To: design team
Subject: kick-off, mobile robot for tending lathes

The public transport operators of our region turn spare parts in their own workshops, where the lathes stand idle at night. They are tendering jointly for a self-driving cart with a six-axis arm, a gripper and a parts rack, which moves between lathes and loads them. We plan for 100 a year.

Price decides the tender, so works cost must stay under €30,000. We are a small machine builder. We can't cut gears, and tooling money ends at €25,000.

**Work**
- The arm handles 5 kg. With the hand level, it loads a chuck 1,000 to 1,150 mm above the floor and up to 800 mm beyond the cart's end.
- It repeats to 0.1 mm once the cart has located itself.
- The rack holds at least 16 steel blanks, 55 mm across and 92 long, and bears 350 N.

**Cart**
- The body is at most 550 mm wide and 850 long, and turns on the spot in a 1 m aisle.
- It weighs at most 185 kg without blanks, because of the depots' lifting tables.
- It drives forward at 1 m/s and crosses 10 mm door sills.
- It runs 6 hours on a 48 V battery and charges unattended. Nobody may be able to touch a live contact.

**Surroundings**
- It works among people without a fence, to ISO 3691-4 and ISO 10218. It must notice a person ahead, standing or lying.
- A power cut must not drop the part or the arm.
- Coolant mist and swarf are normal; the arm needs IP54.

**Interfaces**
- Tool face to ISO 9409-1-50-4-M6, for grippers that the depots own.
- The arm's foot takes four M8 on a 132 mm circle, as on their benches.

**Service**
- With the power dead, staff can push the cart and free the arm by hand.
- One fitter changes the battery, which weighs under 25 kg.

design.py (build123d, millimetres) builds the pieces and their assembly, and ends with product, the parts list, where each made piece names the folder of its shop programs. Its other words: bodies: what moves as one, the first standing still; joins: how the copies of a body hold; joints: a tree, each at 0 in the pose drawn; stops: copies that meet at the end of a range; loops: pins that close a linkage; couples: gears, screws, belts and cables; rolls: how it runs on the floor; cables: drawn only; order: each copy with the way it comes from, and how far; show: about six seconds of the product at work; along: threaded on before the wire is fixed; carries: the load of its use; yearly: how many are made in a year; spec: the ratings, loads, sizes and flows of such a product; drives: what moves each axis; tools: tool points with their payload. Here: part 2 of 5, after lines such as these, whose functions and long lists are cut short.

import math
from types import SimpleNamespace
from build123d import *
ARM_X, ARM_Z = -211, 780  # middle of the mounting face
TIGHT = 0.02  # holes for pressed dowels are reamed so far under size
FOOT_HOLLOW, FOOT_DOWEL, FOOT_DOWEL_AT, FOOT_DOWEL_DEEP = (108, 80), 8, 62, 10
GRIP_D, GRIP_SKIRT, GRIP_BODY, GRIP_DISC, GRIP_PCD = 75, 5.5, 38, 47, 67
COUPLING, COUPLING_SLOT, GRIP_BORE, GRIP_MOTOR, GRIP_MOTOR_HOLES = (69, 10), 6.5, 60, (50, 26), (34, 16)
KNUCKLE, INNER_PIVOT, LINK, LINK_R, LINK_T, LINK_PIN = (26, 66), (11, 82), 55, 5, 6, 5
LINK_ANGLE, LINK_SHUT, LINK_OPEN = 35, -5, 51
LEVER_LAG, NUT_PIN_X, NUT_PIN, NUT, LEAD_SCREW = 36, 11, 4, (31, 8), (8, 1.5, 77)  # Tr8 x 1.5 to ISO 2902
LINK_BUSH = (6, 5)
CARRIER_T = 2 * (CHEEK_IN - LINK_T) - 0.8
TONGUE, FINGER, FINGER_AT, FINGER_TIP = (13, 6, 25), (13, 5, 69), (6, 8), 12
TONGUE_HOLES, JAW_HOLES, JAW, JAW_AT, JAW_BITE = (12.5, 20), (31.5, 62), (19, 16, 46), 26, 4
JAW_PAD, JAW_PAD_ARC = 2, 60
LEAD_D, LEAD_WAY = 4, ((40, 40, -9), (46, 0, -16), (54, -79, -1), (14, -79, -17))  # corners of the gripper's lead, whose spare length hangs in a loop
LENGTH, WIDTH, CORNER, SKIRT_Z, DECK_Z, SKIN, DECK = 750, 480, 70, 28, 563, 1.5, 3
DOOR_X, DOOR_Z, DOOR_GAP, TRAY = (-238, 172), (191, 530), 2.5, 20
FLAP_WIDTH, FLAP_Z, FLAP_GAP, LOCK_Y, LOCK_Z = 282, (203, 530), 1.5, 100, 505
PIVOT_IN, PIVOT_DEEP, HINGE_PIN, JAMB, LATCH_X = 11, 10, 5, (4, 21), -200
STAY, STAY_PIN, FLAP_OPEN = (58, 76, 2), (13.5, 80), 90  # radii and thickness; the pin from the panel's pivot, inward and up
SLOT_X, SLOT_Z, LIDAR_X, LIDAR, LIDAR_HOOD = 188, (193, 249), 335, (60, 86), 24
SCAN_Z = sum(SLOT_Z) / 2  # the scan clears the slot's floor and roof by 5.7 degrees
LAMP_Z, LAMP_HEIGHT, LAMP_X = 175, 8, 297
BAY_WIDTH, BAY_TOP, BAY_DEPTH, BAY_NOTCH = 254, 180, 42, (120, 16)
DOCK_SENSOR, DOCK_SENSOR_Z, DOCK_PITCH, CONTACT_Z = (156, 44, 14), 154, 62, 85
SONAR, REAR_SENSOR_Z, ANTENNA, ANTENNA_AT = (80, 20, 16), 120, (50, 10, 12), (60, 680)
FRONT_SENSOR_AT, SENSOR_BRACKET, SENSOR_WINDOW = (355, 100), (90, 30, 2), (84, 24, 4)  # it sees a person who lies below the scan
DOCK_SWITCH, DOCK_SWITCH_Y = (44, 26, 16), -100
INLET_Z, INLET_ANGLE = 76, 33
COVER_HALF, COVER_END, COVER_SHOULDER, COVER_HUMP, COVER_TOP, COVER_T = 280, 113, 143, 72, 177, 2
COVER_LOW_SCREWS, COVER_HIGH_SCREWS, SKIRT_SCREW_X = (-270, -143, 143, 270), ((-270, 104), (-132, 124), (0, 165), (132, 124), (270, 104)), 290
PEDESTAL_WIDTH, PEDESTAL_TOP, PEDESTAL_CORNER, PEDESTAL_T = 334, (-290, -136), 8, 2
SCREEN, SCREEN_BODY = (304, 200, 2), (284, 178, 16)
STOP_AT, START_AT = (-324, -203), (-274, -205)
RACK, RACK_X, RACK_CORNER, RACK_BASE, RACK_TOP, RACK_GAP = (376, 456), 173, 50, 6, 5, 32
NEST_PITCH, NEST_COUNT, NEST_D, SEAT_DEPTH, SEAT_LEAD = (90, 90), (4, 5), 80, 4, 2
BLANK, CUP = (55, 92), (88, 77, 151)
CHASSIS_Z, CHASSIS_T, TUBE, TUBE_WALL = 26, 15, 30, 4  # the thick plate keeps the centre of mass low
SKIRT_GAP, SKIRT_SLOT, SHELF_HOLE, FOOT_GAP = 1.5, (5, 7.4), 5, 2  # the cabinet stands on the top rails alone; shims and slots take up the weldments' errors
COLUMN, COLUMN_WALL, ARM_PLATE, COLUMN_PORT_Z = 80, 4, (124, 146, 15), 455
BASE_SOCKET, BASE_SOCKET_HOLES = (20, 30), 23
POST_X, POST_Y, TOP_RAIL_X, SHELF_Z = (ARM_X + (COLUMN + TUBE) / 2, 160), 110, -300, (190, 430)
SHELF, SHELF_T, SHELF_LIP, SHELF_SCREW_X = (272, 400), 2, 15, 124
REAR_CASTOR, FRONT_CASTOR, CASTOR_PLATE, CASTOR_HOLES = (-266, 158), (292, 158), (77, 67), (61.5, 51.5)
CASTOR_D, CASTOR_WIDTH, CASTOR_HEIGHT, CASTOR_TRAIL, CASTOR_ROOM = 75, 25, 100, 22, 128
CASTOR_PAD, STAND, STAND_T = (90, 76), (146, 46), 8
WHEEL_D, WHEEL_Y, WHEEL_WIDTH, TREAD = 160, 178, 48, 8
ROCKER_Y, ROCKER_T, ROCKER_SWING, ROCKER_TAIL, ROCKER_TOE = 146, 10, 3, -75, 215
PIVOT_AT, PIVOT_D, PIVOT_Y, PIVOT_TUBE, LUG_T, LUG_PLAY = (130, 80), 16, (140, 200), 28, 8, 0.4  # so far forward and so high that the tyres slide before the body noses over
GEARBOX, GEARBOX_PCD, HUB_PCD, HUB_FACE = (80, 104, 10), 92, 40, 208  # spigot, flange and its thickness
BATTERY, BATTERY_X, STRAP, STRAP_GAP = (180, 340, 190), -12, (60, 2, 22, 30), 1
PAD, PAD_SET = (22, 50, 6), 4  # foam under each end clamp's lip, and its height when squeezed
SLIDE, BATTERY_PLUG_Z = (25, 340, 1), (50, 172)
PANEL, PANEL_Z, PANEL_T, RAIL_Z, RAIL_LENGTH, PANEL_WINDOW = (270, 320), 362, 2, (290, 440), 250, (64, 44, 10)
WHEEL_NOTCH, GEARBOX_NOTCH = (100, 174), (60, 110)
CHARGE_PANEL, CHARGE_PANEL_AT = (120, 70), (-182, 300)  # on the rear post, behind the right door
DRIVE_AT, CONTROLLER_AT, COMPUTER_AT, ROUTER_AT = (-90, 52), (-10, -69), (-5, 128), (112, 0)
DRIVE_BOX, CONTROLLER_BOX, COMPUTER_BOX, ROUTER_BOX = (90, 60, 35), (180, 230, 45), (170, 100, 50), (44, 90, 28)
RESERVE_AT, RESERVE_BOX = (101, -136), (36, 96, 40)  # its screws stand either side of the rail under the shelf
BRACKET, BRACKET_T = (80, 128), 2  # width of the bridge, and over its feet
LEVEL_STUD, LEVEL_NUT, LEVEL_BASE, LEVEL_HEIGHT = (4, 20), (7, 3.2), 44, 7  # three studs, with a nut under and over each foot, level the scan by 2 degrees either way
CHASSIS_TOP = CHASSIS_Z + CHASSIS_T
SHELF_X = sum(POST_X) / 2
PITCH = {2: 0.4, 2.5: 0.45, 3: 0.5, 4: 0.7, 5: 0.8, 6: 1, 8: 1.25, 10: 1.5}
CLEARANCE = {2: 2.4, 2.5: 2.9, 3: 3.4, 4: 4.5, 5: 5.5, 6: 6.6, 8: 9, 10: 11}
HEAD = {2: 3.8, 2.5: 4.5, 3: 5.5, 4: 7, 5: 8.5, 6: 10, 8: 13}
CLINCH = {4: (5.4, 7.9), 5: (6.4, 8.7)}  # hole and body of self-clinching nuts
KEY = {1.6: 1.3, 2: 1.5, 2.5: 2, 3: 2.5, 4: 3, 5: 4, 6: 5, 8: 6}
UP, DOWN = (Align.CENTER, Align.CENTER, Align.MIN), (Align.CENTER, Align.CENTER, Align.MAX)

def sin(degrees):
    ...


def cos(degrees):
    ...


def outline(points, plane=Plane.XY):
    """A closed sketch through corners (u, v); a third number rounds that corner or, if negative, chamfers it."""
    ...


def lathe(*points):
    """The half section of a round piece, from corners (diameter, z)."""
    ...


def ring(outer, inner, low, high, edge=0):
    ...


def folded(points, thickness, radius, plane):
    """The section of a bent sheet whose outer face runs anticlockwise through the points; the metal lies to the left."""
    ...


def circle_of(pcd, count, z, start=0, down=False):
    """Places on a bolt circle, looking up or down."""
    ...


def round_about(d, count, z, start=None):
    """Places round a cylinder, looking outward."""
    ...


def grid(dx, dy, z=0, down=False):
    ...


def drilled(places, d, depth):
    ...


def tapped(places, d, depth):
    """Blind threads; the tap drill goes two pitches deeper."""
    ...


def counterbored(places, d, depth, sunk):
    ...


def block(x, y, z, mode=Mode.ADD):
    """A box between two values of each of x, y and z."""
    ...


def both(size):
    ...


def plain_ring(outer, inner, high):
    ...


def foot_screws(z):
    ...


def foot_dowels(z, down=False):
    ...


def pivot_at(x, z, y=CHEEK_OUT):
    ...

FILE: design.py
def make_gripper_motor():
    with BuildPart() as part:
        revolve(lathe((0, -GRIP_MOTOR[1]), (GRIP_MOTOR[0], -GRIP_MOTOR[1], -1), (GRIP_MOTOR[0], 0, -0.5), (10.1, 0), (10.1, -12), (0, -12)), Axis.Z)
        drilled(grid(*GRIP_MOTOR_HOLES), 3, 8)
    return part.part


def make_gripper_lead_screw():
    with BuildPart() as part:
        revolve(lathe((0, -11.9), (10, -11.9), (10, 6), (LEAD_SCREW[0], 6), (LEAD_SCREW[0], LEAD_SCREW[2] - GRIP_BODY, -0.6), (0, LEAD_SCREW[2] - GRIP_BODY)), Axis.Z)
    return part.part


def make_gripper_nut():
    with BuildPart() as part:
        Box(NUT[0], CARRIER_T, NUT[1])
        Hole(LEAD_SCREW[0] / 2)
        drilled([pivot_at(x, 0, CARRIER_T / 2) for x in (-NUT_PIN_X, NUT_PIN_X)], NUT_PIN - TIGHT, CARRIER_T)
    return part.part


def make_outer_link():
    """The link lies along y; its slotted lever takes the nut's pin."""
    near, far = KNUCKLE[0] - NUT_PIN_X - 0.5, (KNUCKLE[0] - NUT_PIN_X) / cos(LINK_SHUT - LEVER_LAG) + 0.4
    lever = Rot(0, 0, 180 + LEVER_LAG)
    with BuildPart() as part:
        with BuildSketch() as sketch:
            with Locations((0, LINK / 2)):
                SlotCenterToCenter(LINK, 2 * LINK_R, rotation=90)
            with Locations(lever * Pos(far / 2, 0)):
                SlotCenterToCenter(far, 2 * LINK_R)
            fillet(sketch.vertices().sort_by_distance((-LINK_R, 2, 0))[0], 4)
            with Locations(lever * Pos((near + far) / 2, 0)):
                SlotCenterToCenter(far - near, NUT_PIN + 0.05, mode=Mode.SUBTRACT)
        extrude(amount=LINK_T / 2, both=True)
        drilled([Pos(0, y, LINK_T / 2) for y in (0, LINK)], LINK_PIN - TIGHT, LINK_T)
    return part.part


def make_inner_link():
    with BuildPart() as part:
        with BuildSketch():
            with Locations((0, LINK / 2)):
                SlotCenterToCenter(LINK, 2 * LINK_R, rotation=90)
        extrude(amount=LINK_T / 2, both=True)
        drilled([Pos(0, y, LINK_T / 2) for y in (0, LINK)], LINK_PIN - TIGHT, LINK_T)
    return part.part


OUTER_PIN = (KNUCKLE[0] - INNER_PIVOT[0], KNUCKLE[1] - INNER_PIVOT[1])  # from the carrier's inner pin


def make_finger_carrier():
    """Stays parallel on its two links; x points outward and y to the finger's tip. The finger butts on its shoulder."""
    (x, y), left, right = OUTER_PIN, FINGER_AT[0] - TONGUE[0] / 2, FINGER_AT[0] + TONGUE[0] / 2
    with BuildPart() as part:
        extrude(outline([(x - 2, y - 5.5, 4), (x + 5.5, y - 5.5, 3), (x + 5.5, y + 6, 6), (right, 4, 6), (right, TONGUE[2], 1), (left, TONGUE[2], 1), (left, 6.5, 5), (-5, 2, 3), (-5, -3, 3)]), CARRIER_T / 2, both=True)
        for side in (1, -1):
            block(both(60), (FINGER_AT[1], TONGUE[2]), (side * TONGUE[1] / 2, side * CARRIER_T), Mode.SUBTRACT)
        drilled([Pos(u, v, CARRIER_T / 2) for u, v in ((0, 0), OUTER_PIN)], LINK_BUSH[0], CARRIER_T)
        drilled([Pos(FINGER_AT[0], v, TONGUE[1] / 2) for v in TONGUE_HOLES], 3, TONGUE[1])
    return part.part


def make_link_bush():
    return plain_ring(LINK_BUSH[0], LINK_PIN + 0.03, LINK_BUSH[1])


def tip_screw():
    return pivot_at(0, -JAW[1] / 2, FINGER_AT[1] + FINGER[2])


def make_finger():
    wide, thick, long = FINGER
    end = FINGER_AT[1] + long
    with BuildPart() as part:
        block(both(wide), (FINGER_AT[1], end), (0, thick))
        block(both(wide), (end - 5, end), (-FINGER_TIP, 0))
        fillet(part.edges().filter_by(Axis.Z).group_by(Axis.Y)[-1], 4)
        counterbored([Pos(0, y, thick) for y in (*TONGUE_HOLES, *JAW_HOLES)], 3, thick, 3)
        drilled([tip_screw()], CLEARANCE[3], 5)
    return part.part


JAW_FACE = 0.2 - INNER_PIVOT[0] - LINK * sin(LINK_SHUT) - FINGER_AT[0]
JAW_HOLLOW = (JAW_FACE + JAW_BITE - BLANK[0] / 2, JAW_AT + JAW[2] / 2)


def make_jaw():
    """Its padded hollow centres a blank; the faces of the two jaws meet when the gripper is shut."""
    wide, thick, long = JAW
    with BuildPart() as part:
        with BuildSketch():
            with Locations((JAW_FACE + wide / 2, JAW_AT + long / 2)):
                RectangleRounded(wide, long, 3)
            with Locations(JAW_HOLLOW):
                Circle(BLANK[0] / 2 + JAW_PAD, mode=Mode.SUBTRACT)
        extrude(amount=thick / 2, both=True)
        drilled([Pos(0, y, thick / 2) for y in JAW_HOLES], 3, thick)
        tapped([pivot_at(0, 0, JAW_AT + long)], 3, 6)
    return part.part


def make_jaw_pad():
    with BuildPart() as part:
        revolve(Rot(0, 0, -JAW_PAD_ARC / 2) * ring(BLANK[0] + 2 * JAW_PAD, BLANK[0], *both(JAW[1])), Axis.Z, JAW_PAD_ARC)
    return part.part


# ================================================================ Cart: welded frame
SIDES = (-1, 1)
AXLE_Z = WHEEL_D / 2
EDGE_SCREW_Z = CHASSIS_TOP - 4
SKIRT_SCREWS = (*COVER_LOW_SCREWS, *both(2 * SKIRT_SCREW_X))
RAIL_TOP = DECK_Z - DECK
COLUMN_TOP = ARM_Z - ARM_PLATE[2]
PEDESTAL_Z = ARM_Z - FOOT_GAP
BATTERY_Z = SHELF_Z[0] + SHELF_T + SLIDE[2]
BAY_X = BAY_DEPTH - LENGTH / 2 - 2
LIDAR_Z = SCAN_Z - LIDAR_HOOD / 2 + LIDAR[1]  # it hangs head down
ROOF_TOP = SLOT_Z[1] + SKIN


def on_side(side, x, z, out=0):
    """A place on the cabinet's side, looking outward."""
    return Pos(x, side * (WIDTH / 2 + out), z) * Rot(-90 * side, 0, 0)


def rearward(x, y, z):
    return Pos(x, y, z) * Rot(0, -90, 0)


def box_screws(size, z):
    return grid(size[0] - 16, size[1] + 12, z)


def forward(x, y, z):
    return Pos(x, y, z) * Rot(0, 90, 0)


def levelling_studs(z):
    y = BRACKET[1] / 2 - 9
    return [*[Pos(LIDAR_X + x, y, z) for x in both(LEVEL_BASE)], Pos(LIDAR_X, -y, z)]


def sensor_bracket_screws(z):
    return [Pos(FRONT_SENSOR_AT[0] - SENSOR_BRACKET[1] + 8, y, z) for y in both(SENSOR_BRACKET[0] - 24)]


def castors():
    return [(x, side * y) for x, y in (REAR_CASTOR, FRONT_CASTOR) for side in SIDES]


def make_chassis():
    inset = SKIN + SKIRT_GAP
    with BuildPart() as part:
        with BuildSketch(Plane.XY.offset(CHASSIS_Z)):
            RectangleRounded(LENGTH - 2 * inset, WIDTH - 2 * inset, CORNER - inset)
            with Locations(*castors()):
                Circle(CASTOR_ROOM / 2, mode=Mode.SUBTRACT)  # 4 clear of the swivelling wheel
            with Locations(*[(0, side * WIDTH / 2) for side in SIDES]):
                for half, y in (WHEEL_NOTCH, GEARBOX_NOTCH):
                    RectangleRounded(2 * half, WIDTH - 2 * y, 10, mode=Mode.SUBTRACT)
            with Locations((-LENGTH / 2, 0)):
                RectangleRounded(2 * BAY_NOTCH[1], BAY_NOTCH[0], 6, mode=Mode.SUBTRACT)
            with Locations((ARM_X, 0)):
                Circle(8, mode=Mode.SUBTRACT)  # drains the column
        extrude(amount=CHASSIS_T)
        tapped([on_side(side, x, EDGE_SCREW_Z, -inset) for side in SIDES for x in SKIRT_SCREWS], 4, 8.5)
        tapped([Pos(DRIVE_AT[0], side * DRIVE_AT[1]) * p for side in SIDES for p in box_screws(DRIVE_BOX, CHASSIS_TOP)], 4, 9.5)
        tapped(sensor_bracket_screws(CHASSIS_TOP), 4, 9.5)
    return part.part


def square_tube(size, wall, length):
    with BuildPart() as part:
        with BuildSketch():
            RectangleRounded(size, size, wall + 1)
            RectangleRounded(size - 2 * wall, size - 2 * wall, 1, mode=Mode.SUBTRACT)
        extrude(amount=length)
    return part.part


def vented_tube(length):
    with BuildPart() as part:
        add(square_tube(TUBE, TUBE_WALL, length))
        drilled(round_about(TUBE, 1, length / 2, 0), 3.5, TUBE_WALL + 1)
    return part.part


POST_LENGTH = RAIL_TOP - TUBE - CHASSIS_TOP
SIDE_RAIL_LENGTH, CROSS_RAIL_LENGTH, TOP_RAIL_LENGTH = POST_X[1] - POST_X[0] - TUBE, 2 * POST_Y - TUBE, POST_X[1] + TUBE / 2 - TOP_RAIL_X


CHARGE_SCREW_Z = [CHARGE_PANEL_AT[1] + z for z in both(CHARGE_PANEL[1] - 16)]


def make_post():
    """All four are alike; the charge panel is screwed to one."""
    with BuildPart() as part:
        add(vented_tube(POST_LENGTH))
        drilled([round_about(TUBE, 1, z - CHASSIS_TOP, 180)[0] for z in CHARGE_SCREW_Z], 4, TUBE_WALL + 1)
    return part.part


def make_cross_rail():
    return vented_tube(CROSS_RAIL_LENGTH)


def make_top_rail():
    with BuildPart() as part:
        add(square_tube(TUBE, TUBE_WALL, TOP_RAIL_LENGTH))
        drilled([round_about(TUBE, 1, SHELF_X + x - TOP_RAIL_X, 180)[0] for x in both(2 * SHELF_SCREW_X)], 11, TUBE)  # a driver reaches the shelf's screws
    return part.part


def make_side_rail():
    with BuildPart() as part:
        add(square_tube(TUBE, TUBE_WALL, SIDE_RAIL_LENGTH))
        drilled([round_about(TUBE, 1, SIDE_RAIL_LENGTH / 2 + x, 180)[0] for x in both(2 * SHELF_SCREW_X)], 4, TUBE_WALL + 1)
    return part.part


def panel_screws(x):
    return [rearward(x, y, PANEL_Z + z) for y in both(40) for z in both(PANEL[1] - 30)]


def make_column():
    with BuildPart() as part:
        with Locations((0, 0, CHASSIS_TOP)):
            add(square_tube(COLUMN, COLUMN_WALL, COLUMN_TOP - CHASSIS_TOP))
        drilled(round_about(COLUMN, 1, COLUMN_PORT_Z, 0), 20, COLUMN_WALL + 1)
        drilled(panel_screws(-COLUMN / 2), 4, COLUMN_WALL + 1)
    return part.part


def arm_plate_outline(gap=0):
    with BuildSketch() as sketch:
        Circle(ARM_PLATE[1] / 2 + gap)
        Rectangle(ARM_PLATE[0] + 2 * gap, 2 * ARM_PLATE[1], mode=Mode.INTERSECT)
    return sketch.sketch


def base_socket_screws(z):
    return grid(BASE_SOCKET_HOLES, BASE_SOCKET_HOLES, z)


def make_arm_plate():
    """It stands proud through the pedestal, so that the foot bears on nothing else."""
    with BuildPart() as part:
        extrude(arm_plate_outline(), ARM_PLATE[2])
        Hole(BASE_SOCKET[0] / 2 + 0.5)
        drilled(foot_screws(ARM_PLATE[2]), 8, ARM_PLATE[2])
        drilled(foot_dowels(ARM_PLATE[2]), FOOT_DOWEL, 10)
        tapped(base_socket_screws(ARM_PLATE[2]), 3, 7)
    return part.part


def make_base_socket():
    body, flange = BASE_SOCKET
    with BuildPart() as part:
        with BuildSketch():
            RectangleRounded(flange, flange, 3)
        extrude(amount=2)
        revolve(lathe((0, -22), (body, -22), (body, 14, -0.5), (0, 14)), Axis.Z)
        drilled(base_socket_screws(2), CLEARANCE[3], 2)
    return part.part


def make_base_plug():
    body = BASE_SOCKET[0]
    with BuildPart() as part:
        revolve(lathe((body, 5), (body + 5, 5, -0.5), (body + 5, 20, -1), (body - 2, 20), (body - 2, 34), (10, 42), (0, 42), (0, 14), (body, 14)), Axis.Z)
    return part.part


def make_castor_stand():
    half, high = STAND[0] / 2, CASTOR_HEIGHT + STAND_T - CHASSIS_TOP
    plan = [(half, STAND[1] / 2), (half - 22, STAND[1] / 2), (CASTOR_PAD[0] / 2, CASTOR_PAD[1] / 2)]
    plan += [(-x, y) for x, y in plan[::-1]]
    with BuildPart() as part:
        extrude(folded([(half, 0), (half, high), (-half, high), (-half, 0)], STAND_T, STAND_T + 1, Plane.XZ), CASTOR_PAD[1] / 2, both=True)
        extrude(outline([*plan, *[(x, -y) for x, y in plan[::-1]]]), high, dir=(0, 0, 1), mode=Mode.INTERSECT)
        drilled(grid(*CASTOR_HOLES, high), 8, STAND_T)
    return part.part


def make_pivot_lug():
    with BuildPart() as part:
        low = CHASSIS_TOP - PIVOT_AT[1]
        extrude(outline([(-22, low), (22, low), (18, 18, 14), (-18, 18, 14)]), LUG_T / 2, both=True)
        Hole(PIVOT_D / 2)
    return part.part


def dock_screws(x):
    return [rearward(x, y, DOCK_SENSOR_Z) for y in (-DOCK_PITCH, 0, DOCK_PITCH)]


def contact_screws(x):
    return [rearward(x, y, CONTACT_Z) for y in both(2 * DOCK_PITCH)]


def rear_sensor_screws(x):
    return [rearward(x, y, REAR_SENSOR_Z) for y in both(SONAR[0] - 12)]


def front_sensor_screws(x):
    return [forward(x, y, FRONT_SENSOR_AT[1]) for y in both(SONAR[0] - 12)]


def dock_switch_screws(x):
    return [rearward(x, DOCK_SWITCH_Y + y, CONTACT_Z) for y in both(DOCK_SWITCH[0] - 12)]


def bay_screws(x):
    return [*dock_screws(x), *contact_screws(x), *rear_sensor_screws(x), *dock_switch_screws(x)]


def make_bay_liner():
    half, mouth = BAY_WIDTH / 2 + 2, SKIN + SKIRT_GAP - LENGTH / 2
    with BuildPart() as part:
        extrude(folded([(mouth, -half), (BAY_X + 2, -half), (BAY_X + 2, half), (mouth, half)], 2, 2, Plane.XY.offset(CHASSIS_TOP)), BAY_TOP + 5 - CHASSIS_TOP, dir=(0, 0, 1))
        drilled(bay_screws(BAY_X), CLINCH[4][0], 2)
        drilled([rearward(BAY_X, DOCK_PITCH / 2, DOCK_SENSOR_Z), rearward(BAY_X, -DOCK_PITCH / 2, CONTACT_Z), rearward(BAY_X, 0, REAR_SENSOR_Z), rearward(BAY_X, DOCK_SWITCH_Y, CONTACT_Z)], 14, 2)
    return part.part


def make_sensor_bracket():
    """Holds the front sensor just behind its window in the skirt."""
    (x, z), (wide, foot, t) = FRONT_SENSOR_AT, SENSOR_BRACKET
    with BuildPart() as part:
        extrude(folded([(x - foot, CHASSIS_TOP), (x, CHASSIS_TOP), (x, z + SONAR[1] / 2 + 4)], t, t, Plane.XZ), wide / 2, both=True)
        drilled(sensor_bracket_screws(CHASSIS_TOP + t), CLEARANCE[4], t)
        drilled(front_sensor_screws(x), CLINCH[4][0], t)
        drilled([forward(x, 0, z)], 14, t)
    return part.part


# ================================================================ Cart: running gear
def gearbox_screws(z):
    return circle_of(GEARBOX_PCD, 6, z)


def stop_height(x):
    """Of the rocker's corner at x, above the axle: that corner lands on the chassis at the end of the swing."""
    return PIVOT_AT[1] - AXLE_Z + (CHASSIS_TOP - PIVOT_AT[1] + abs(x - PIVOT_AT[0]) * sin(ROCKER_SWING)) / cos(ROCKER_SWING)


def make_rocker():
    """A bogie beam: the drive's axle is at the origin and the front castor under its nose, so both stay on the floor without a spring."""
    tail, toe, seat = stop_height(ROCKER_TAIL), stop_height(ROCKER_TOE), CASTOR_HEIGHT + STAND_T - AXLE_Z
    heel, nose, r = FRONT_CASTOR[0] - CASTOR_PAD[0] / 2, FRONT_CASTOR[0] + CASTOR_PAD[0] / 2 - 8, GEARBOX[1] / 2 + 2
    with BuildPart() as part:
        extrude(outline([(ROCKER_TAIL, tail), (-r, tail, 5), (-30, -r, 20), (30, -r, 20), (r, tail, 5), (ROCKER_TOE - 30, toe, 5), (ROCKER_TOE, toe), (heel - 14, seat, 10), (nose, seat),
                         (nose, seat + 10, 4), (ROCKER_TOE, r, 30), (-32, r, 30), (ROCKER_TAIL, 10, 20)]), ROCKER_T / 2, both=True)
        Hole(GEARBOX[0] / 2)
        with Locations((PIVOT_AT[0], PIVOT_AT[1] - AXLE_Z)):
            Hole(PIVOT_TUBE / 2 + 0.2)
        drilled([Rot(0, 0, 90) * p for p in gearbox_screws(ROCKER_T / 2)], 6, ROCKER_T)
    return part.part


def make_pivot_tube():
    half = (PIVOT_Y[1] - PIVOT_Y[0]) / 2 - 1
    with BuildPart() as part:
        revolve(ring(PIVOT_TUBE, PIVOT_D + 2, -half, half, 0.5), Axis.Z)
    return part.part


def make_castor_pad():
    with BuildPart() as part:
        with BuildSketch():
            RectangleRounded(*CASTOR_PAD, 6)
        extrude(amount=STAND_T)
        drilled(grid(*CASTOR_HOLES, STAND_T), 8, STAND_T)
    return part.part


PIN_GRIP = PIVOT_Y[1] - PIVOT_Y[0] + 2 * LUG_T + 3 * LUG_PLAY


def make_pivot_pin():
    d = PIVOT_D - 0.04
    with BuildPart() as part:
        revolve(lathe((0, 4), (22, 4, -0.5), (22, 0), (d, 0), (d, -PIN_GRIP), (12, -PIN_GRIP), (12, -PIN_GRIP - 1.35), (d, -PIN_GRIP - 1.35), (d, -PIN_GRIP - 5, -1), (0, -PIN_GRIP - 5)), Axis.Z)
    return part.part


def make_wheel_hub():
    """z runs outward from the gearbox's output face."""
    rim, inner, outer = WHEEL_D - 2 * TREAD, WHEEL_Y - HUB_FACE, WHEEL_Y + WHEEL_WIDTH - HUB_FACE
    with BuildPart() as part:
        revolve(lathe((rim - 14, inner, -1), (rim, inner, -0.5), (rim, outer, -0.5), (rim - 14, outer, -1), (rim - 14, 10, 3), (25, 10), (25, 0, -0.5), (rim - 14, 0, 3)), Axis.Z)
        drilled(circle_of(HUB_PCD, 6, 10), CLEARANCE[6], 10)
    return part.part


def make_tyre():
    inner, outer = WHEEL_Y - HUB_FACE + 1, WHEEL_Y + WHEEL_WIDTH - HUB_FACE - 1
    with BuildPart() as part:
        revolve(lathe((WHEEL_D - 2 * TREAD, inner), (WHEEL_D, inner + 1, 4), (WHEEL_D, outer - 1, 4), (WHEEL_D - 2 * TREAD, outer)), Axis.Z)
    return part.part


def make_wheel_motor():
    """Servo motor with brake and encoder on its planetary wheel gearbox; it goes through the rocker from outside. z runs outward from the mounting face."""
    spigot, flange, thick = GEARBOX
    nose = HUB_FACE - ROCKER_Y - ROCKER_T - 4
    with BuildPart() as part:
        revolve(lathe((0, -30), (66, -30), (66, -ROCKER_T), (spigot - 0.03, -ROCKER_T, -1), (spigot - 0.03, 0), (flange, 0), (flange, thick, -1), (70, thick),
                      (70, nose, -1), (54.2, nose), (54.2, nose - 16), (0, nose - 16)), Axis.Z)
        with BuildSketch(Plane.XY.offset(-30)):
            RectangleRounded(60, 60, 8)
        extrude(amount=-114)
        block((28, 37), both(20), (-136, -106))
        drilled(gearbox_screws(thick), CLEARANCE[6], thick)
    return part.part


def make_wheel_gearbox_output():
    with BuildPart() as part:
        revolve(lathe((0, -19.9), (54, -19.9), (54, 0, -0.5), (24.98, 0), (24.98, 5, -0.5), (0, 5)), Axis.Z)
        drilled(circle_of(HUB_PCD, 6, 0), 6, 12)
    return part.part


def make_castor_plate():
    with BuildPart() as part:
        with BuildSketch():
            RectangleRounded(*CASTOR_PLATE, 7)
        extrude(amount=-2.5)
        revolve(lathe((0, -2.5), (50, -2.5), (50, -11, 2), (12, -11), (12, -14.6), (20, -14.6), (20, -17), (0, -17)), Axis.Z)
        drilled(grid(*CASTOR_HOLES), 8.2, 2.5)
    return part.part


def make_castor_fork():
    axle = CASTOR_D / 2 - CASTOR_HEIGHT
    with BuildPart() as part:
        extrude(outline([(22, -11.1), (-26, -11.1), (-CASTOR_TRAIL - 13, axle - 10, 9), (-CASTOR_TRAIL + 8, axle - 10, 9), (22, -24, 8)], Plane.XZ), 18.5, both=True)
        block(both(120), both(32), (-CASTOR_HEIGHT, -14.5), Mode.SUBTRACT)
        Hole(6.1)
        with Locations(Pos(-CASTOR_TRAIL, 0, axle) * Rot(90, 0, 0)):
            Cylinder(4, 37)
    return part.part


def make_castor_wheel():
    half = CASTOR_WIDTH / 2
    with BuildPart() as part:
        revolve(lathe((8.1, -15.8), (18, -15.8), (22, -6), (52, -6), (56, -half), (CASTOR_D, -half, 5), (CASTOR_D, half, 5), (56, half), (52, 6), (22, 6), (18, 15.8), (8.1, 15.8)), Axis.Z)
    return part.part


def make_pivot_bush():
    with BuildPart() as part:
        revolve(lathe((PIVOT_D, 1), (24, 1), (24, 0), (PIVOT_D + 2, 0), (PIVOT_D + 2, -16, -0.4), (PIVOT_D, -16)), Axis.Z)
    return part.part


def make_e_clip():
    with BuildPart() as part:
        revolve(ring(23, 12, 0, 1.3), Axis.Z)
        block((0, 12), both(10.4), (0, 1.3), Mode.SUBTRACT)
    return part.part


# ================================================================ Cart: shelves and electrics
def shelf_screws(z):
    return grid(2 * SHELF_SCREW_X, 2 * POST_Y, z)


def battery_faces():
    """The foot of each of the battery's four sides, with x looking outward."""
    return [Pos(BATTERY_X, 0) * Rot(0, 0, 90 * k) * Pos(BATTERY[k % 2] / 2, 0) for k in range(4)]


def strap_screws(z):
    return [Pos(STRAP[2] - 6, y, z) for y in both(STRAP[0] - 24)]


def battery_screws(z):
    return [face * p for face in battery_faces() for p in strap_screws(z)]


def control_screws(z):
    return [Pos(*at) * p for at, size in ((CONTROLLER_AT, CONTROLLER_BOX), (COMPUTER_AT, COMPUTER_BOX), (ROUTER_AT, ROUTER_BOX), (RESERVE_AT, RESERVE_BOX)) for p in box_screws(size, z)]

def shelf(nuts):
    half = SHELF[1] / 2
    with BuildPart() as part:
        extrude(folded([(half, -SHELF_LIP), (half, SHELF_T), (-half, SHELF_T), (-half, -SHELF_LIP)], SHELF_T, SHELF_T, Plane.YZ), SHELF[0] / 2, both=True)
        drilled(shelf_screws(SHELF_T), SHELF_HOLE, SHELF_T)
        drilled([Pos(-SHELF_X, 0) * p for p in nuts], CLINCH[4][0], SHELF_T)
    return part.part


def make_battery_shelf():
    return shelf(battery_screws(SHELF_T))


def make_controller_shelf():
    return shelf(control_screws(SHELF_T))


def make_battery_clamp():
    """One on each side boxes the battery in; x = 0 is the battery's face."""
    t = STRAP[1]
    back, high = STRAP_GAP + t, SLIDE[2] + BATTERY[2] + PAD_SET + t
    with BuildPart() as part:
        extrude(folded([(back + STRAP[2], t), (back, t), (back, high), (back - STRAP[3], high)], t, t, Plane.XZ), STRAP[0] / 2, both=True)
        drilled(strap_screws(t), CLEARANCE[4], t)
    return part.part


def make_battery_pad():
    with BuildPart() as part:
        Box(*PAD, align=DOWN)
    return part.part


def make_slide_strip():
    with BuildPart() as part:
        Box(*SLIDE, align=UP)
    return part.part


def panel_windows():
    return [(y, sum(RAIL_Z) / 2) for y in both(COLUMN + PANEL_WINDOW[0] + 6)]


def rail_screws(x):
    return [rearward(x, y, z) for z in RAIL_Z for y in both(RAIL_LENGTH - 16)]


def make_electrical_panel():
    with BuildPart() as part:
        with BuildSketch(Plane.YZ):
            with Locations((0, PANEL_Z)):
                RectangleRounded(*PANEL, 6)
            with Locations(*panel_windows()):
                RectangleRounded(*PANEL_WINDOW, mode=Mode.SUBTRACT)  # cable windows beside the column
        extrude(amount=-PANEL_T)
        drilled(panel_screws(-PANEL_T), CLEARANCE[4], PANEL_T)
        drilled(rail_screws(-PANEL_T), CLINCH[4][0], PANEL_T)
    return part.part


CHARGE_FACE = Pos(CHARGE_PANEL_AT[0], -POST_Y - TUBE / 2 - PANEL_T, CHARGE_PANEL_AT[1]) * Rot(90, 0, 0) * Rot(0, 0, -90)  # x points down and y forward


def charge_panel_screws(z):
    return [Pos(CHARGE_PANEL_AT[1] - level, POST_X[0] - CHARGE_PANEL_AT[0], z) for level in CHARGE_SCREW_Z]


def short_rail_screws(z):
    return [Pos(0, y, z) for y in both(CHARGE_PANEL[0] - 16)]


def make_charge_panel():
    with BuildPart() as part:
        with BuildSketch():
            RectangleRounded(*CHARGE_PANEL[::-1], 6)
        extrude(amount=-PANEL_T)
        drilled(charge_panel_screws(0), CLEARANCE[4], PANEL_T)
        drilled(short_rail_screws(0), CLINCH[4][0], PANEL_T)
    return part.part


def make_window_grommet():
    wide, high, corner = PANEL_WINDOW
    with BuildPart() as part:
        for lip, level, thick in ((2.5, 0, 1), (0, -PANEL_T, PANEL_T), (2.5, -PANEL_T - 1, 1)):
            with BuildSketch(Plane.YZ.offset(level)):
                RectangleRounded(wide + 2 * lip, high + 2 * lip, corner + lip)
                RectangleRounded(wide - 3, high - 3, corner - 1.5, mode=Mode.SUBTRACT)
            extrude(amount=thick)
    return part.part


def lidar_screws(z, down=False):
    return grid(40, 44, z, down)


def make_lidar_bracket():
    """A bridge over the hole in the slot's roof; the scanner hangs under it."""
    t, (span, feet), high = BRACKET_T, (size / 2 for size in BRACKET), LIDAR_Z - ROOF_TOP - LEVEL_HEIGHT + BRACKET_T
    with BuildPart() as part:
        extrude(folded([(feet, t), (span, t), (span, high), (-span, high), (-span, t), (-feet, t)], t, t + 1, Plane.YZ), LIDAR[0] / 2, both=True)
        drilled([Pos(-LIDAR_X, 0) * p for p in levelling_studs(t)], LEVEL_STUD[0] + 1, t)
        drilled(lidar_screws(high), CLEARANCE[4], t)
    return part.part


def make_lidar():
    side, high = LIDAR
    with BuildPart() as part:
        with BuildSketch():
            RectangleRounded(side, side, 8)
        extrude(amount=high - LIDAR_HOOD)
        drilled(lidar_screws(0, True), 4, 9)
    return part.part


def make_lidar_hood():
    with BuildPart() as part:
        revolve(lathe((0, 0), (LIDAR[0] - 8, 0), (LIDAR[0] - 2, LIDAR_HOOD, 2), (0, LIDAR_HOOD)), Axis.Z)
    return part.part


def make_battery():
    with BuildPart() as part:
        with BuildSketch(Plane.XZ):
            with Locations((0, BATTERY[2] / 2)):
                RectangleRounded(BATTERY[0], BATTERY[2], 5)
        extrude(amount=BATTERY[1] / 2, both=True)
        face = -BATTERY[1] / 2
        for z in BATTERY_PLUG_Z:  # charge and load plugs, and the handle, face the door
            block((4 - BATTERY[0] / 2, 36 - BATTERY[0] / 2), (face - 16, face), (z - 12, z + 12))
        for x in both(STRAP[0] + 24):
            block((x - 5, x + 5), (face - 38, face), (74, 86))
        block(both(STRAP[0] + 34), (face - 38, face - 30), (74, 86))
    return part.part


def flanged_box(size, fins):
    """The case of a bought electronic unit, with its mounting flanges and cooling fins."""
    x, y, z = size
    with BuildPart() as part:
        block(both(x), both(y + 24), (0, 2))
        block(both(x), both(y), (0, z))
        if fins:
            with Locations((0, 0, z)):
                with GridLocations(0, y / (fins + 1), 1, fins):
                    Box(x, y / (fins + 1) / 2, 5, align=DOWN, mode=Mode.SUBTRACT)
        drilled(box_screws(size, 2), CLEARANCE[4], 2)
    return part.part


def make_wheel_driver():
    return flanged_box(DRIVE_BOX, 5)


def make_arm_controller():
    return flanged_box(CONTROLLER_BOX, 0)


def make_navigation_computer():
    return flanged_box(COMPUTER_BOX, 9)


def make_wireless_router():
    return flanged_box(ROUTER_BOX, 0)


def make_reserve_battery():
    return flanged_box(RESERVE_BOX, 0)


def make_mounting_rail(length):
    """TH 35-7.5 to EN 60715, along y."""
    with BuildPart() as part:
        extrude(outline([(-17.5, 7.5), (-17.5, 6.5), (-13.5, 6.5), (-13.5, 0), (13.5, 0), (13.5, 6.5), (17.5, 6.5), (17.5, 7.5), (12.5, 7.5), (12.5, 1), (-12.5, 1), (-12.5, 7.5)], Plane.XZ), length / 2, both=True)
        drilled([Pos(0, y, 1) for y in both(length - 16)], CLEARANCE[4], 1)
    return part.part


def rail_unit(width, depth):
    """The case of a unit that clips on the rail, with its terminals on the two shoulders."""
    half = [(15.5, 7.5), (15.5, 19), (17.55, 19), (17.55, 6.5), (16.9, 6.5), (17.9, 3), (19, 3), (19, 19), (21, 19), (21, 3), (42, 3), (42, depth - 14), (23, depth - 14), (23, depth)]
    with BuildPart() as part:
        extrude(outline([*half, *[(-x, z) for x, z in half[::-1]]], Plane.XZ), width / 2, both=True)
    return part.part


def make_main_breaker():
    return rail_unit(36, 76)


def make_fuse_holder():
    return rail_unit(18, 70)


def make_contactor():
    return rail_unit(36, 72)


def make_terminal_block():
    return rail_unit(60, 66)


def make_converter():
    return rail_unit(54, 66)


def make_safety_relay():
    return rail_unit(45, 80)


def make_io_module():
    return rail_unit(72, 66)


def make_precharge_unit():
    return rail_unit(18, 66)


def make_charge_contactor():
    return rail_unit(36, 66)


def make_socket_fuse_holder():
    return rail_unit(18, 64)


def make_brake_release_switch():
    with BuildPart() as part:
        add(rail_unit(36, 66))
        with Locations((0, 0, 66)):
            Cylinder(13, 3, align=UP)
            Box(26, 6, 12, align=UP)
    return part.part


def make_safety_sensor(size):
    wide, high, thick = size
    with BuildPart() as part:
        with BuildSketch():
            RectangleRounded(high, wide, 3)
        extrude(amount=thick)
        drilled([Pos(0, y, thick) for y in both(wide - 12)], CLEARANCE[4], thick)
    return part.part


def make_antenna():
    across, high, stud = ANTENNA
    with BuildPart() as part:
        revolve(lathe((0, -10), (stud - 0.4, -10), (stud - 0.4, 0), (across, 0), (across - 4, high, 3), (0, high)), Axis.Z)
    return part.part


def make_docking_sensor():
    wide, high, thick = DOCK_SENSOR
    with BuildPart() as part:
        with BuildSketch():
            RectangleRounded(high, wide, 3)
        extrude(amount=thick)
        drilled([Pos(0, y, thick) for y in (-DOCK_PITCH, 0, DOCK_PITCH)], CLEARANCE[4], thick)
    return part.part


def make_charging_contacts():
    with BuildPart() as part:
        with BuildSketch():
            RectangleRounded(44, 2 * DOCK_PITCH + 20, 4)
        extrude(amount=8)
        for y in both(DOCK_PITCH):
            block(both(26), (y - 20, y + 20), (8, 18))
        drilled([Pos(0, y, 8) for y in both(2 * DOCK_PITCH)], CLEARANCE[4], 8)
    return part.part


# ================================================================ Cart: cabinet
DOOR = (DOOR_X[1] - DOOR_X[0] - 2 * DOOR_GAP, DOOR_Z[1] - DOOR_Z[0] - 2 * DOOR_GAP)
FLAP = (FLAP_Z[1] - FLAP_Z[0] - 2 * FLAP_GAP, FLAP_WIDTH - 2 * FLAP_GAP)
DOOR_PIVOT_X, FLAP_PIVOT_Z, FLAP_STOP_Z = DOOR_X[1] - DOOR_GAP - PIVOT_IN, FLAP_Z[0] + FLAP_GAP + PIVOT_IN, LOCK_Z - 45
SLOPE = math.degrees(math.atan2(PEDESTAL_Z - DECK_Z, PEDESTAL_TOP[0] + LENGTH / 2))
INLET = Pos(CORNER - LENGTH / 2, CORNER - WIDTH / 2, INLET_Z) * Rot(0, 0, 180 + INLET_ANGLE) * Pos(CORNER, 0, 0) * Rot(0, 90, 0)
SCREEN_PLACE = Pos((PEDESTAL_TOP[0] - LENGTH / 2) / 2, 0, (PEDESTAL_Z + DECK_Z) / 2) * Rot(0, -SLOPE, 0)
ANTENNA_PLACE = Pos(PEDESTAL_TOP[1], *ANTENNA_AT) * Rot(0, 90, 0)


def make_cabinet_skin():
    """One sheet, rolled round four corners and welded shut at the front."""
    x, y = LENGTH / 2, WIDTH / 2
    window = [(WHEEL_NOTCH[0], 0), (WHEEL_NOTCH[0], 54, 5), (250, 54, 8), (250, 90, 8), (72, 116, 20), (40, 150, 20)]
    with BuildPart() as part:
        extrude(folded([(x, 0.1), (x, y), (-x, y), (-x, -y), (x, -y), (x, -0.1)], SKIN, CORNER - SKIN, Plane.XY.offset(SKIRT_Z)), RAIL_TOP - SKIRT_Z, dir=(0, 0, 1))
        block(DOOR_X, both(2 * WIDTH), DOOR_Z, Mode.SUBTRACT)
        block((-LENGTH, 0), both(FLAP_WIDTH), FLAP_Z, Mode.SUBTRACT)
        block((SLOT_X, LENGTH), both(2 * WIDTH), SLOT_Z, Mode.SUBTRACT)
        extrude(outline([(-BAY_WIDTH / 2, 0), (BAY_WIDTH / 2, 0), (BAY_WIDTH / 2, BAY_TOP, 10), (-BAY_WIDTH / 2, BAY_TOP, 10)], Plane.YZ.offset(-x)), 5, both=True, mode=Mode.SUBTRACT)
        extrude(outline([*window, *[(-p[0], *p[1:]) for p in window[::-1]]], Plane.XZ), WIDTH, both=True, mode=Mode.SUBTRACT)
        with BuildSketch(Plane.YZ.offset(x)):
            with Locations((0, FRONT_SENSOR_AT[1])):
                RectangleRounded(*SENSOR_WINDOW)
        extrude(amount=5, both=True, mode=Mode.SUBTRACT)
        for side in SIDES:
            block((LAMP_X, LENGTH), (side * (y - CORNER - 8), side * WIDTH), (LAMP_Z - LAMP_HEIGHT / 2, LAMP_Z + LAMP_HEIGHT / 2), Mode.SUBTRACT)
        with BuildSketch(Plane.XZ):
            with Locations(*[(u, EDGE_SCREW_Z) for u in SKIRT_SCREWS]):
                SlotOverall(*SKIRT_SLOT[::-1], rotation=90)
        extrude(amount=WIDTH, both=True, mode=Mode.SUBTRACT)
        drilled([on_side(side, *at) for side in SIDES for at in COVER_HIGH_SCREWS], CLINCH[4][0], SKIN)
        drilled([INLET], 22.4, 5)
    return part.part


def rack_screws(z):
    return [*grid(2 * NEST_PITCH[0], RACK[1] - 26, z), *grid(2 * NEST_PITCH[0], NEST_PITCH[1], z)]


def make_deck():
    with BuildPart() as part:
        with BuildSketch(Plane.XY.offset(RAIL_TOP)):
            RectangleRounded(LENGTH, WIDTH, CORNER)
            with Locations((ARM_X - 26, 0)):
                RectangleRounded(186, 190, 10, mode=Mode.SUBTRACT)  # the column and the screen's cable pass here
            with Locations(STOP_AT, START_AT):
                Circle(11.2, mode=Mode.SUBTRACT)  # 22 mm buttons to IEC 60947-5-1
        extrude(amount=DECK)
        drilled([Pos(RACK_X, 0) * p for p in rack_screws(DECK_Z)], CLINCH[5][0], DECK)
    return part.part


def slot_plan(start):
    """The cabinet's inside, forward of start."""
    x, y, r = LENGTH / 2 - SKIN, WIDTH / 2 - SKIN, CORNER - SKIN
    return outline([(start, -y), (x, -y, r), (x, y, r), (start, y)])


def make_slot_floor():
    with BuildPart() as part:
        extrude(slot_plan(SLOT_X - SKIN - 4), SKIN, dir=(0, 0, -1))
    return part.part


def make_slot_roof():
    high = SLOT_Z[1] - SLOT_Z[0] + SKIN
    with BuildPart() as part:
        extrude(folded([(LENGTH / 2, high), (SLOT_X - SKIN, high), (SLOT_X - SKIN, 0)], SKIN, SKIN, Plane.XZ), WIDTH / 2, both=True)
        extrude(slot_plan(0), high, dir=(0, 0, 1), mode=Mode.INTERSECT)
        with BuildSketch(Plane.XY.offset(high)):
            with Locations((LIDAR_X, 0)):
                RectangleRounded(LIDAR[0] + 4, LIDAR[0] + 4, 10)
        extrude(amount=-SKIN, mode=Mode.SUBTRACT)
        drilled(levelling_studs(high), LEVEL_STUD[0], SKIN)
    return part.part


def make_pedestal_wall():
    half, back, t = PEDESTAL_WIDTH / 2, PEDESTAL_TOP[1], PEDESTAL_T
    toe, crest = t / sin(SLOPE) - LENGTH / 2, PEDESTAL_TOP[0] + t * math.tan(math.radians(SLOPE / 2))
    with BuildPart() as part:
        extrude(folded([(toe, -half), (back, -half), (back, half), (toe, half)], t, PEDESTAL_CORNER, Plane.XY.offset(DECK_Z)), PEDESTAL_Z - DECK_Z - t, dir=(0, 0, 1))
        extrude(outline([(toe, DECK_Z), (back + 1, DECK_Z), (back + 1, PEDESTAL_Z - t), (crest, PEDESTAL_Z - t, t)], Plane.XZ), WIDTH, both=True, mode=Mode.INTERSECT)
        drilled([ANTENNA_PLACE], ANTENNA[2], t)
    return part.part


def make_pedestal_face():
    t, half, back = PEDESTAL_T, PEDESTAL_WIDTH / 2, PEDESTAL_TOP[1]
    toe = (t * cos(SLOPE) ** 2 / sin(SLOPE) - LENGTH / 2, DECK_Z + t * cos(SLOPE))
    with BuildPart() as part:
        extrude(folded([(back, PEDESTAL_Z), (PEDESTAL_TOP[0], PEDESTAL_Z), toe], t, t, Plane.XZ), half, both=True)
        fillet(part.edges().filter_by(Axis.Z).group_by(Axis.X)[-1], PEDESTAL_CORNER + t)
        with BuildSketch(Plane(SCREEN_PLACE)):
            RectangleRounded(SCREEN_BODY[1] + 1, SCREEN_BODY[0] + 1, 3)
        extrude(amount=-t, mode=Mode.SUBTRACT)
        extrude(Pos(ARM_X, 0, PEDESTAL_Z) * arm_plate_outline(SKIRT_GAP), -t, mode=Mode.SUBTRACT)
    return part.part


def tray(long, wide):
    """A door with four flanges, face down on z = 0; it turns on two pins near its +x edge."""
    relief = 2 * SKIN + 0.5
    with BuildPart() as part:
        for plane, across, along in ((Plane.XZ, long, wide), (Plane.YZ, wide, long)):
            extrude(folded([(-across / 2, TRAY), (-across / 2, 0), (across / 2, 0), (across / 2, TRAY)], SKIN, SKIN, plane), along / 2 - relief, both=True)
        drilled([pivot_at(long / 2 - PIVOT_IN, PIVOT_DEEP, wide / 2)], HINGE_PIN + 0.2, wide)
    return part.part


def make_side_door():
    return tray(*DOOR)


def make_end_panel():
    with BuildPart() as part:
        add(tray(*FLAP))
        for y in both(2 * LOCK_Y):
            with BuildSketch():
                with Locations((sum(FLAP_Z) / 2 - LOCK_Z, y)):
                    Circle(8.1)
                    Rectangle(13.2, 20, mode=Mode.INTERSECT)  # flats keep the lock from turning
            extrude(amount=SKIN, mode=Mode.SUBTRACT)
    return part.part


def make_panel_stay():
    """A quadrant welded to the end panel's flange; its hook meets a pin in the jamb. The origin is the panel's pivot, x points inward and y up."""
    inner, outer, thick = STAY
    pin_r, pin_angle = math.hypot(*STAY_PIN), math.degrees(math.atan2(STAY_PIN[1], STAY_PIN[0]))
    hook = Rot(0, 0, pin_angle - FLAP_OPEN) * Pos(0, -HINGE_PIN / 2)
    with BuildPart() as part:
        with BuildSketch():
            Circle(outer)
            Circle(inner, mode=Mode.SUBTRACT)
            add(hook * outline([(inner + 4, 0), (pin_r + 7, 0, 1), (pin_r + 7, -12, 4), (inner + 4, -12)]))
            beyond = (hook * Pos(2 * outer, -12)).position
            add(outline([(-5, 2 * outer), (-5, (hook * Pos(-5, -12)).position.Y), (beyond.X, beyond.Y), (2 * outer, 2 * outer)]), mode=Mode.INTERSECT)
        extrude(amount=thick / 2, both=True)
    return part.part


def jamb_outline(low, high, tabs, reach):
    """A strip welded on edge behind the skin; y is the depth from the cabinet's face."""
    deep = SKIN + JAMB[1]
    ears = [corner for tab in tabs for corner in ((tab + 18, deep, 3), (tab + 18, reach, 3), (tab - 18, reach, 3), (tab - 18, deep, 3))]
    return outline([(low, SKIN), (high, SKIN), (high, deep, 2), *ears, (low, deep, 2)])


def latch_screws(z):
    return [Pos(LATCH_X + x, TRAY + 14, z) for x in both(20)]


def make_door_jamb():
    with BuildPart() as part:
        extrude(jamb_outline(DOOR_X[0] - 10, DOOR_X[1] + 8, [LATCH_X], TRAY + 24), JAMB[0] / 2, both=True)
        drilled([Pos(DOOR_PIVOT_X, PIVOT_DEEP, JAMB[0] / 2)], HINGE_PIN - TIGHT, JAMB[0])
        drilled(latch_screws(JAMB[0] / 2), 3, JAMB[0])
    return part.part


FLAP_PINS = ((FLAP_PIVOT_Z, PIVOT_DEEP), (FLAP_PIVOT_Z + STAY_PIN[1], PIVOT_DEEP + STAY_PIN[0]), (FLAP_STOP_Z, TRAY + HINGE_PIN / 2))  # pivot, stay and stop: height and depth


def make_end_jamb():
    with BuildPart() as part:
        extrude(jamb_outline(FLAP_Z[0] - 8, FLAP_Z[1] + 8, [z for z, _ in FLAP_PINS[:0:-1]], TRAY + 11), JAMB[0] / 2, both=True)
        drilled([Pos(*at, JAMB[0] / 2) for at in FLAP_PINS], HINGE_PIN - TIGHT, JAMB[0])
    return part.part


def make_wheel_cover():
    with BuildPart() as part:
        with BuildSketch() as sketch:
            with BuildLine():
                Polyline((-COVER_HUMP, COVER_SHOULDER), (-COVER_HALF, COVER_END), (-COVER_HALF, SKIRT_Z), (COVER_HALF, SKIRT_Z), (COVER_HALF, COVER_END), (COVER_HUMP, COVER_SHOULDER))
                ThreePointArc((COVER_HUMP, COVER_SHOULDER), (0, COVER_TOP), (-COVER_HUMP, COVER_SHOULDER))
            make_face()
            corners = sketch.vertices().group_by(Axis.Y)
            fillet([*corners[1], *corners[2]], 9)
            fillet(sketch.vertices().group_by(Axis.Y)[0], 2)
            with Locations(*COVER_HIGH_SCREWS):
                Circle(SKIRT_SLOT[0] / 2, mode=Mode.SUBTRACT)
            with Locations(*[(x, EDGE_SCREW_Z) for x in COVER_LOW_SCREWS]):
                SlotOverall(*SKIRT_SLOT[::-1], rotation=90, mode=Mode.SUBTRACT)
        extrude(amount=COVER_T / 2, both=True)
    return part.part


def make_push_latch():
    """Its magnet reaches the door's face; y is the depth from the cabinet's face."""
    with BuildPart() as part:
        block(both(30), (TRAY + 3, TRAY + 24), (-13, 0))
        with Locations(Pos(0, SKIN, -9) * Rot(-90, 0, 0)):
            Cylinder(3.5, TRAY + 3, align=UP)
        drilled([Pos(-LATCH_X, 0) * p for p in latch_screws(0)], CLEARANCE[3], 13)
    return part.part


LOCK_DEEP = SKIN + JAMB[1] + 0.5  # the cam clears the jamb


def make_lock_barrel():
    with BuildPart() as part:
        revolve(lathe((11.1, -2.5), (21, -2.5, 1.5), (21, 0), (16, 0), (16, LOCK_DEEP - 0.1), (8.1, LOCK_DEEP - 0.1), (8.1, 3), (11.1, 3)), Axis.Z)
        for side in SIDES:
            block((side * 6.5, side * 9), both(20), (0, LOCK_DEEP), Mode.SUBTRACT)
    return part.part


def make_lock_plug():
    with BuildPart() as part:
        revolve(lathe((0, -2.5), (11, -2.5), (11, 2.9), (8, 2.9), (8, LOCK_DEEP), (0, LOCK_DEEP)), Axis.Z)
        block(both(5.5), both(5.5), (LOCK_DEEP, LOCK_DEEP + 3))
        block(both(7), both(1.5), (-2.5, 1), Mode.SUBTRACT)
    return part.part


def make_lock_cam():
    with BuildPart() as part:
        with BuildSketch(Plane.XY.offset(LOCK_DEEP)):
            with Locations((0, 19)):
                RectangleRounded(15, 54, 5)
            Rectangle(5.5, 5.5, mode=Mode.SUBTRACT)
        extrude(amount=2)
    return part.part


def panel_nut(bore, across, high):
    with BuildPart() as part:
        with BuildSketch():
            RegularPolygon(across / 2, 6, major_radius=False)
            Circle(bore / 2, mode=Mode.SUBTRACT)
        extrude(amount=high)
    return part.part


def make_lock_nut():
    return panel_nut(16, 20, 3.5)


def make_inlet_nut():
    return panel_nut(22, 26, 4)


def make_charge_socket():
    with BuildPart() as part:
        revolve(lathe((0, -22), (22, -22), (22, 0), (29, 0), (29, 4, 2), (20, 4), (20, 3), (0, 3)), Axis.Z)
    return part.part


def make_stop_button():
    with BuildPart() as part:
        revolve(lathe((0, -18), (22, -18), (22, 0), (29, 0), (29, 6, 1), (24, 6), (26, 10), (40, 14, 1), (40, 20, 3), (22, 23, 20), (0, 23)), Axis.Z)
    return part.part


def make_start_button():
    with BuildPart() as part:
        revolve(lathe((0, -18), (22, -18), (22, 0), (31, 0), (31, 7, 2), (24, 7), (24, 8), (0, 8)), Axis.Z)
    return part.part


def make_start_lens():
    with BuildPart() as part:
        revolve(lathe((0, 8), (27, 8), (27, 15, 2), (0, 15)), Axis.Z)
    return part.part


def contact_block():
    with BuildPart() as part:
        block(both(38), both(30), (-16, 0))
        block(both(34), both(22), (-46, -16))
        drilled([Pos()], 22, 18 - DECK)
    return part.part


def make_stop_contacts():
    return contact_block()


def make_start_contacts():
    return contact_block()


def make_touch_screen():
    with BuildPart() as part:
        with BuildSketch():
            RectangleRounded(SCREEN[1], SCREEN[0], 5)
        extrude(amount=SCREEN[2])
        with BuildSketch():
            RectangleRounded(SCREEN_BODY[1], SCREEN_BODY[0], 3)
        extrude(amount=-SCREEN_BODY[2])
    return part.part


def make_corner_lamp():
    """A flexible strip behind the slot in a front corner; the origin is the corner's centre."""
    lead = LENGTH / 2 - CORNER - LAMP_X
    with BuildPart() as part:
        for out, thick, past, high in ((CORNER - SKIN, 3, lead + 4, LAMP_HEIGHT + 6), (CORNER - 0.3, SKIN, lead - 1.5, LAMP_HEIGHT - 0.4)):
            extrude(folded([(out, -past), (out, out), (-past, out)], thick, out - thick, Plane.XY), high / 2, both=True)
    return part.part


# ================================================================ Rack and work
def nests():
    return [[((i - (NEST_COUNT[0] - 1) / 2) * NEST_PITCH[0], (k - (NEST_COUNT[1] - 1) / 2) * NEST_PITCH[1]) for k in range(NEST_COUNT[1])] for i in range(NEST_COUNT[0])]


def make_rack_base():
    with BuildPart() as part:
        with BuildSketch():
            RectangleRounded(*RACK, RACK_CORNER)
        extrude(amount=RACK_BASE)
        seats = [Pos(*at, RACK_BASE) for row in nests() for at in row]
        drilled(seats, BLANK[0] + 0.5, SEAT_DEPTH)
        with Locations(*seats):
            Cone(BLANK[0] / 2 + 0.25, BLANK[0] / 2 + 0.25 + SEAT_LEAD, SEAT_LEAD, align=DOWN, mode=Mode.SUBTRACT)
        drilled(rack_screws(RACK_BASE), CLEARANCE[5], RACK_BASE)
    return part.part


def make_rack_top():
    with BuildPart() as part:
        with BuildSketch():
            RectangleRounded(*RACK, RACK_CORNER)
        extrude(amount=RACK_TOP)
        drilled([Pos(*at, RACK_TOP) for row in nests() for at in row], NEST_D, RACK_TOP)
        drilled(rack_screws(RACK_TOP), CLEARANCE[5], RACK_TOP)
    return part.part


def make_rack_pillar():
    return plain_ring(10, 5.3, RACK_GAP)


def make_blank():
    with BuildPart() as part:
        revolve(lathe((0, 0), (BLANK[0], 0, -0.5), (BLANK[0], BLANK[1], -2.5), (0, BLANK[1])), Axis.Z)
    return part.part


def make_cup():
    top, bottom, high = CUP
    waist = SEAT_DEPTH + RACK_GAP + RACK_TOP + 1
    with BuildPart() as part:
        revolve(lathe((0, 0), (BLANK[0], 0, -0.5), (BLANK[0], SEAT_DEPTH + 0.5), (bottom, SEAT_DEPTH + 0.5, 2), (NEST_D - 0.5, waist), (top - 4, waist + 3), (top, high, -0.5), (top - 6, high, -0.5),
                      (bottom - 6, 50), (bottom - 6, 44), (0, 44)), Axis.Z)
    return part.part


# ================================================================ Standard fasteners
def key_socket(d, top, depth):
    with BuildSketch(Plane.XY.offset(top)) as hexagon:
        RegularPolygon(KEY[d] / 2, 6, major_radius=False)
    extrude(hexagon.sketch, -depth, mode=Mode.SUBTRACT)


def make_cap_screw(d, length):
    with BuildPart() as part:
        revolve(lathe((0, -length), (d, -length, -0.1 * d), (d, 0), (HEAD[d], 0), (HEAD[d], d, -0.08 * d), (0, d)), Axis.Z)
        key_socket(d, d, 0.55 * d)
    return part.part


def make_countersunk_screw(d, length):
    with BuildPart() as part:
        revolve(lathe((0, -length), (d, -length, -0.1 * d), (d, -0.62 * d), (2.24 * d, 0), (0, 0)), Axis.Z)
        key_socket(max(k for k in KEY if k < d), 0, 0.4 * d)
    return part.part


def make_button_screw(d, length):
    head = 1.9 * d if d < 6 else 1.75 * d
    with BuildPart() as part:
        revolve(lathe((0, -length), (d, -length, -0.1 * d), (d, 0), (head, 0), (head, 0.08 * d), (0.9 * head, 0.22 * d), (0.41 * head, 0.55 * d), (0, 0.55 * d)), Axis.Z)
        key_socket(max(k for k in KEY if k < d), 0.55 * d, 0.3 * d)
    return part.part


def make_dowel(d, length):
    with BuildPart() as part:
        revolve(lathe((0, 0), (d, 0, -0.08 * d), (d, length, -0.08 * d), (0, length)), Axis.Z)
    return part.part


def make_spring_pin(d, length):
    """ISO 8752, drawn as it sits in its hole; a screw extractor in its bore draws it out."""
    wall, taper = d / 5, d / 5
    with BuildPart() as part:
        revolve(lathe((d - 2 * wall, -length), (d - wall, -length), (d, taper - length), (d, -taper), (d - wall, 0), (d - 2 * wall, 0)), Axis.Z)
        block((0, d), both(0.6), (-length, 0), Mode.SUBTRACT)
    return part.part


def make_clinch_stud(d, length):
    with BuildPart() as part:
        revolve(lathe((0, 0), (d, 0), (d, length, -0.12 * d), (0, length)), Axis.Z)
    return part.part


def make_clinch_nut(d):
    shank, body = CLINCH[d]
    with BuildPart() as part:
        revolve(lathe((d, -0.9), (shank, -0.9), (shank, 0), (body, 0), (body, 2), (d, 2)), Axis.Z)
    return part.part


def make_column_grommet():
    with BuildPart() as part:
        revolve(lathe((13, 2.5, -1), (25, 2.5, -1), (25, 0), (20, 0), (20, -COLUMN_WALL), (22.4, -COLUMN_WALL), (19, -COLUMN_WALL - 2.5), (13, -COLUMN_WALL - 2.5, -1)), Axis.Z)
    return part.part


def make_door_spacer():
    return plain_ring(10, 5.3, DOOR_GAP - 0.1)


def make_nylon_washer():
    return plain_ring(10, 5.3, 1)


def make_skirt_shim():
    return plain_ring(12, 4.3, SKIRT_GAP)


def make_cable_tie():
    """Drawn tight into the lead's jacket."""
    with BuildPart() as part:
        revolve(ring(LEAD_D + 2, LEAD_D - 0.4, *both(3.6)), Axis.Z)
        block((LEAD_D / 2 + 0.5, LEAD_D / 2 + 5.5), both(5), both(6))
    return part.part


# ================================================================ Where each copy sits, and how it gets there
PLACES, PIECES, BODIES, JOINS, JOINTS, COUPLES, LOOPS, STOPS, DRIVES, CABLES, ORDER = {}, {}, {"chassis": []}, [], [], [], [], [], [], [], []
WHITE, BLACK, BRIGHT, ZINC = "#f2f2f2 paint", "#161616 paint", "aluminium", "zinc steel"
ALU, CAST, STEEL, SHEET = "aluminium 6061-T6", "aluminium A356", "mild steel S235", "steel DC01"


def point(place, *local):
    return [round(v, 3) for v in (place * Pos(*local or (0, 0, 0))).position]


def way(place, *local):
    return [round(v, 6) for v in (place * Pos(*local)).position - place.position]


def thread(place, d, depth, male=False, pitch=None):
    return {"male": male, "d": d, "pitch": pitch or PITCH[d], "from": point(place), "to": point(place, 0, 0, -depth)}


def made(name, material, finish, **more):
    PIECES[name] = {"folder": name.lower().replace(" ", "_"), "material": material, "finish": finish, **more}
    return name


def bought(name, sold_as, material=None, finish=None, grams=None, **more):
    PIECES[name] = {"bought": sold_as, **{k: v for k, v in (("material", material), ("finish", finish), ("grams", grams)) if v}, **more}
    return name


def put(piece, body, *places):
    first = len(PLACES.setdefault(piece, []))
    PLACES[piece] += places
    names = [f"{piece}-{first + k + 1}" for k in range(len(places))]
    BODIES.setdefault(body, []).extend(names)
    return names


def join(kind, copy, *others):
    JOINS.extend([copy, other, kind] for other in others)


def hinge(name, on, moves, place, travel=None, **more):
    JOINTS.append({"name": name, "type": "hinge", "on": on, "moves": moves, "at": point(place), "axis": way(place, 0, 0, 1), **({"range": list(travel)} if travel else {}), **more})


def copies(piece, shape):
    return [place * shape for place in PLACES[piece]]
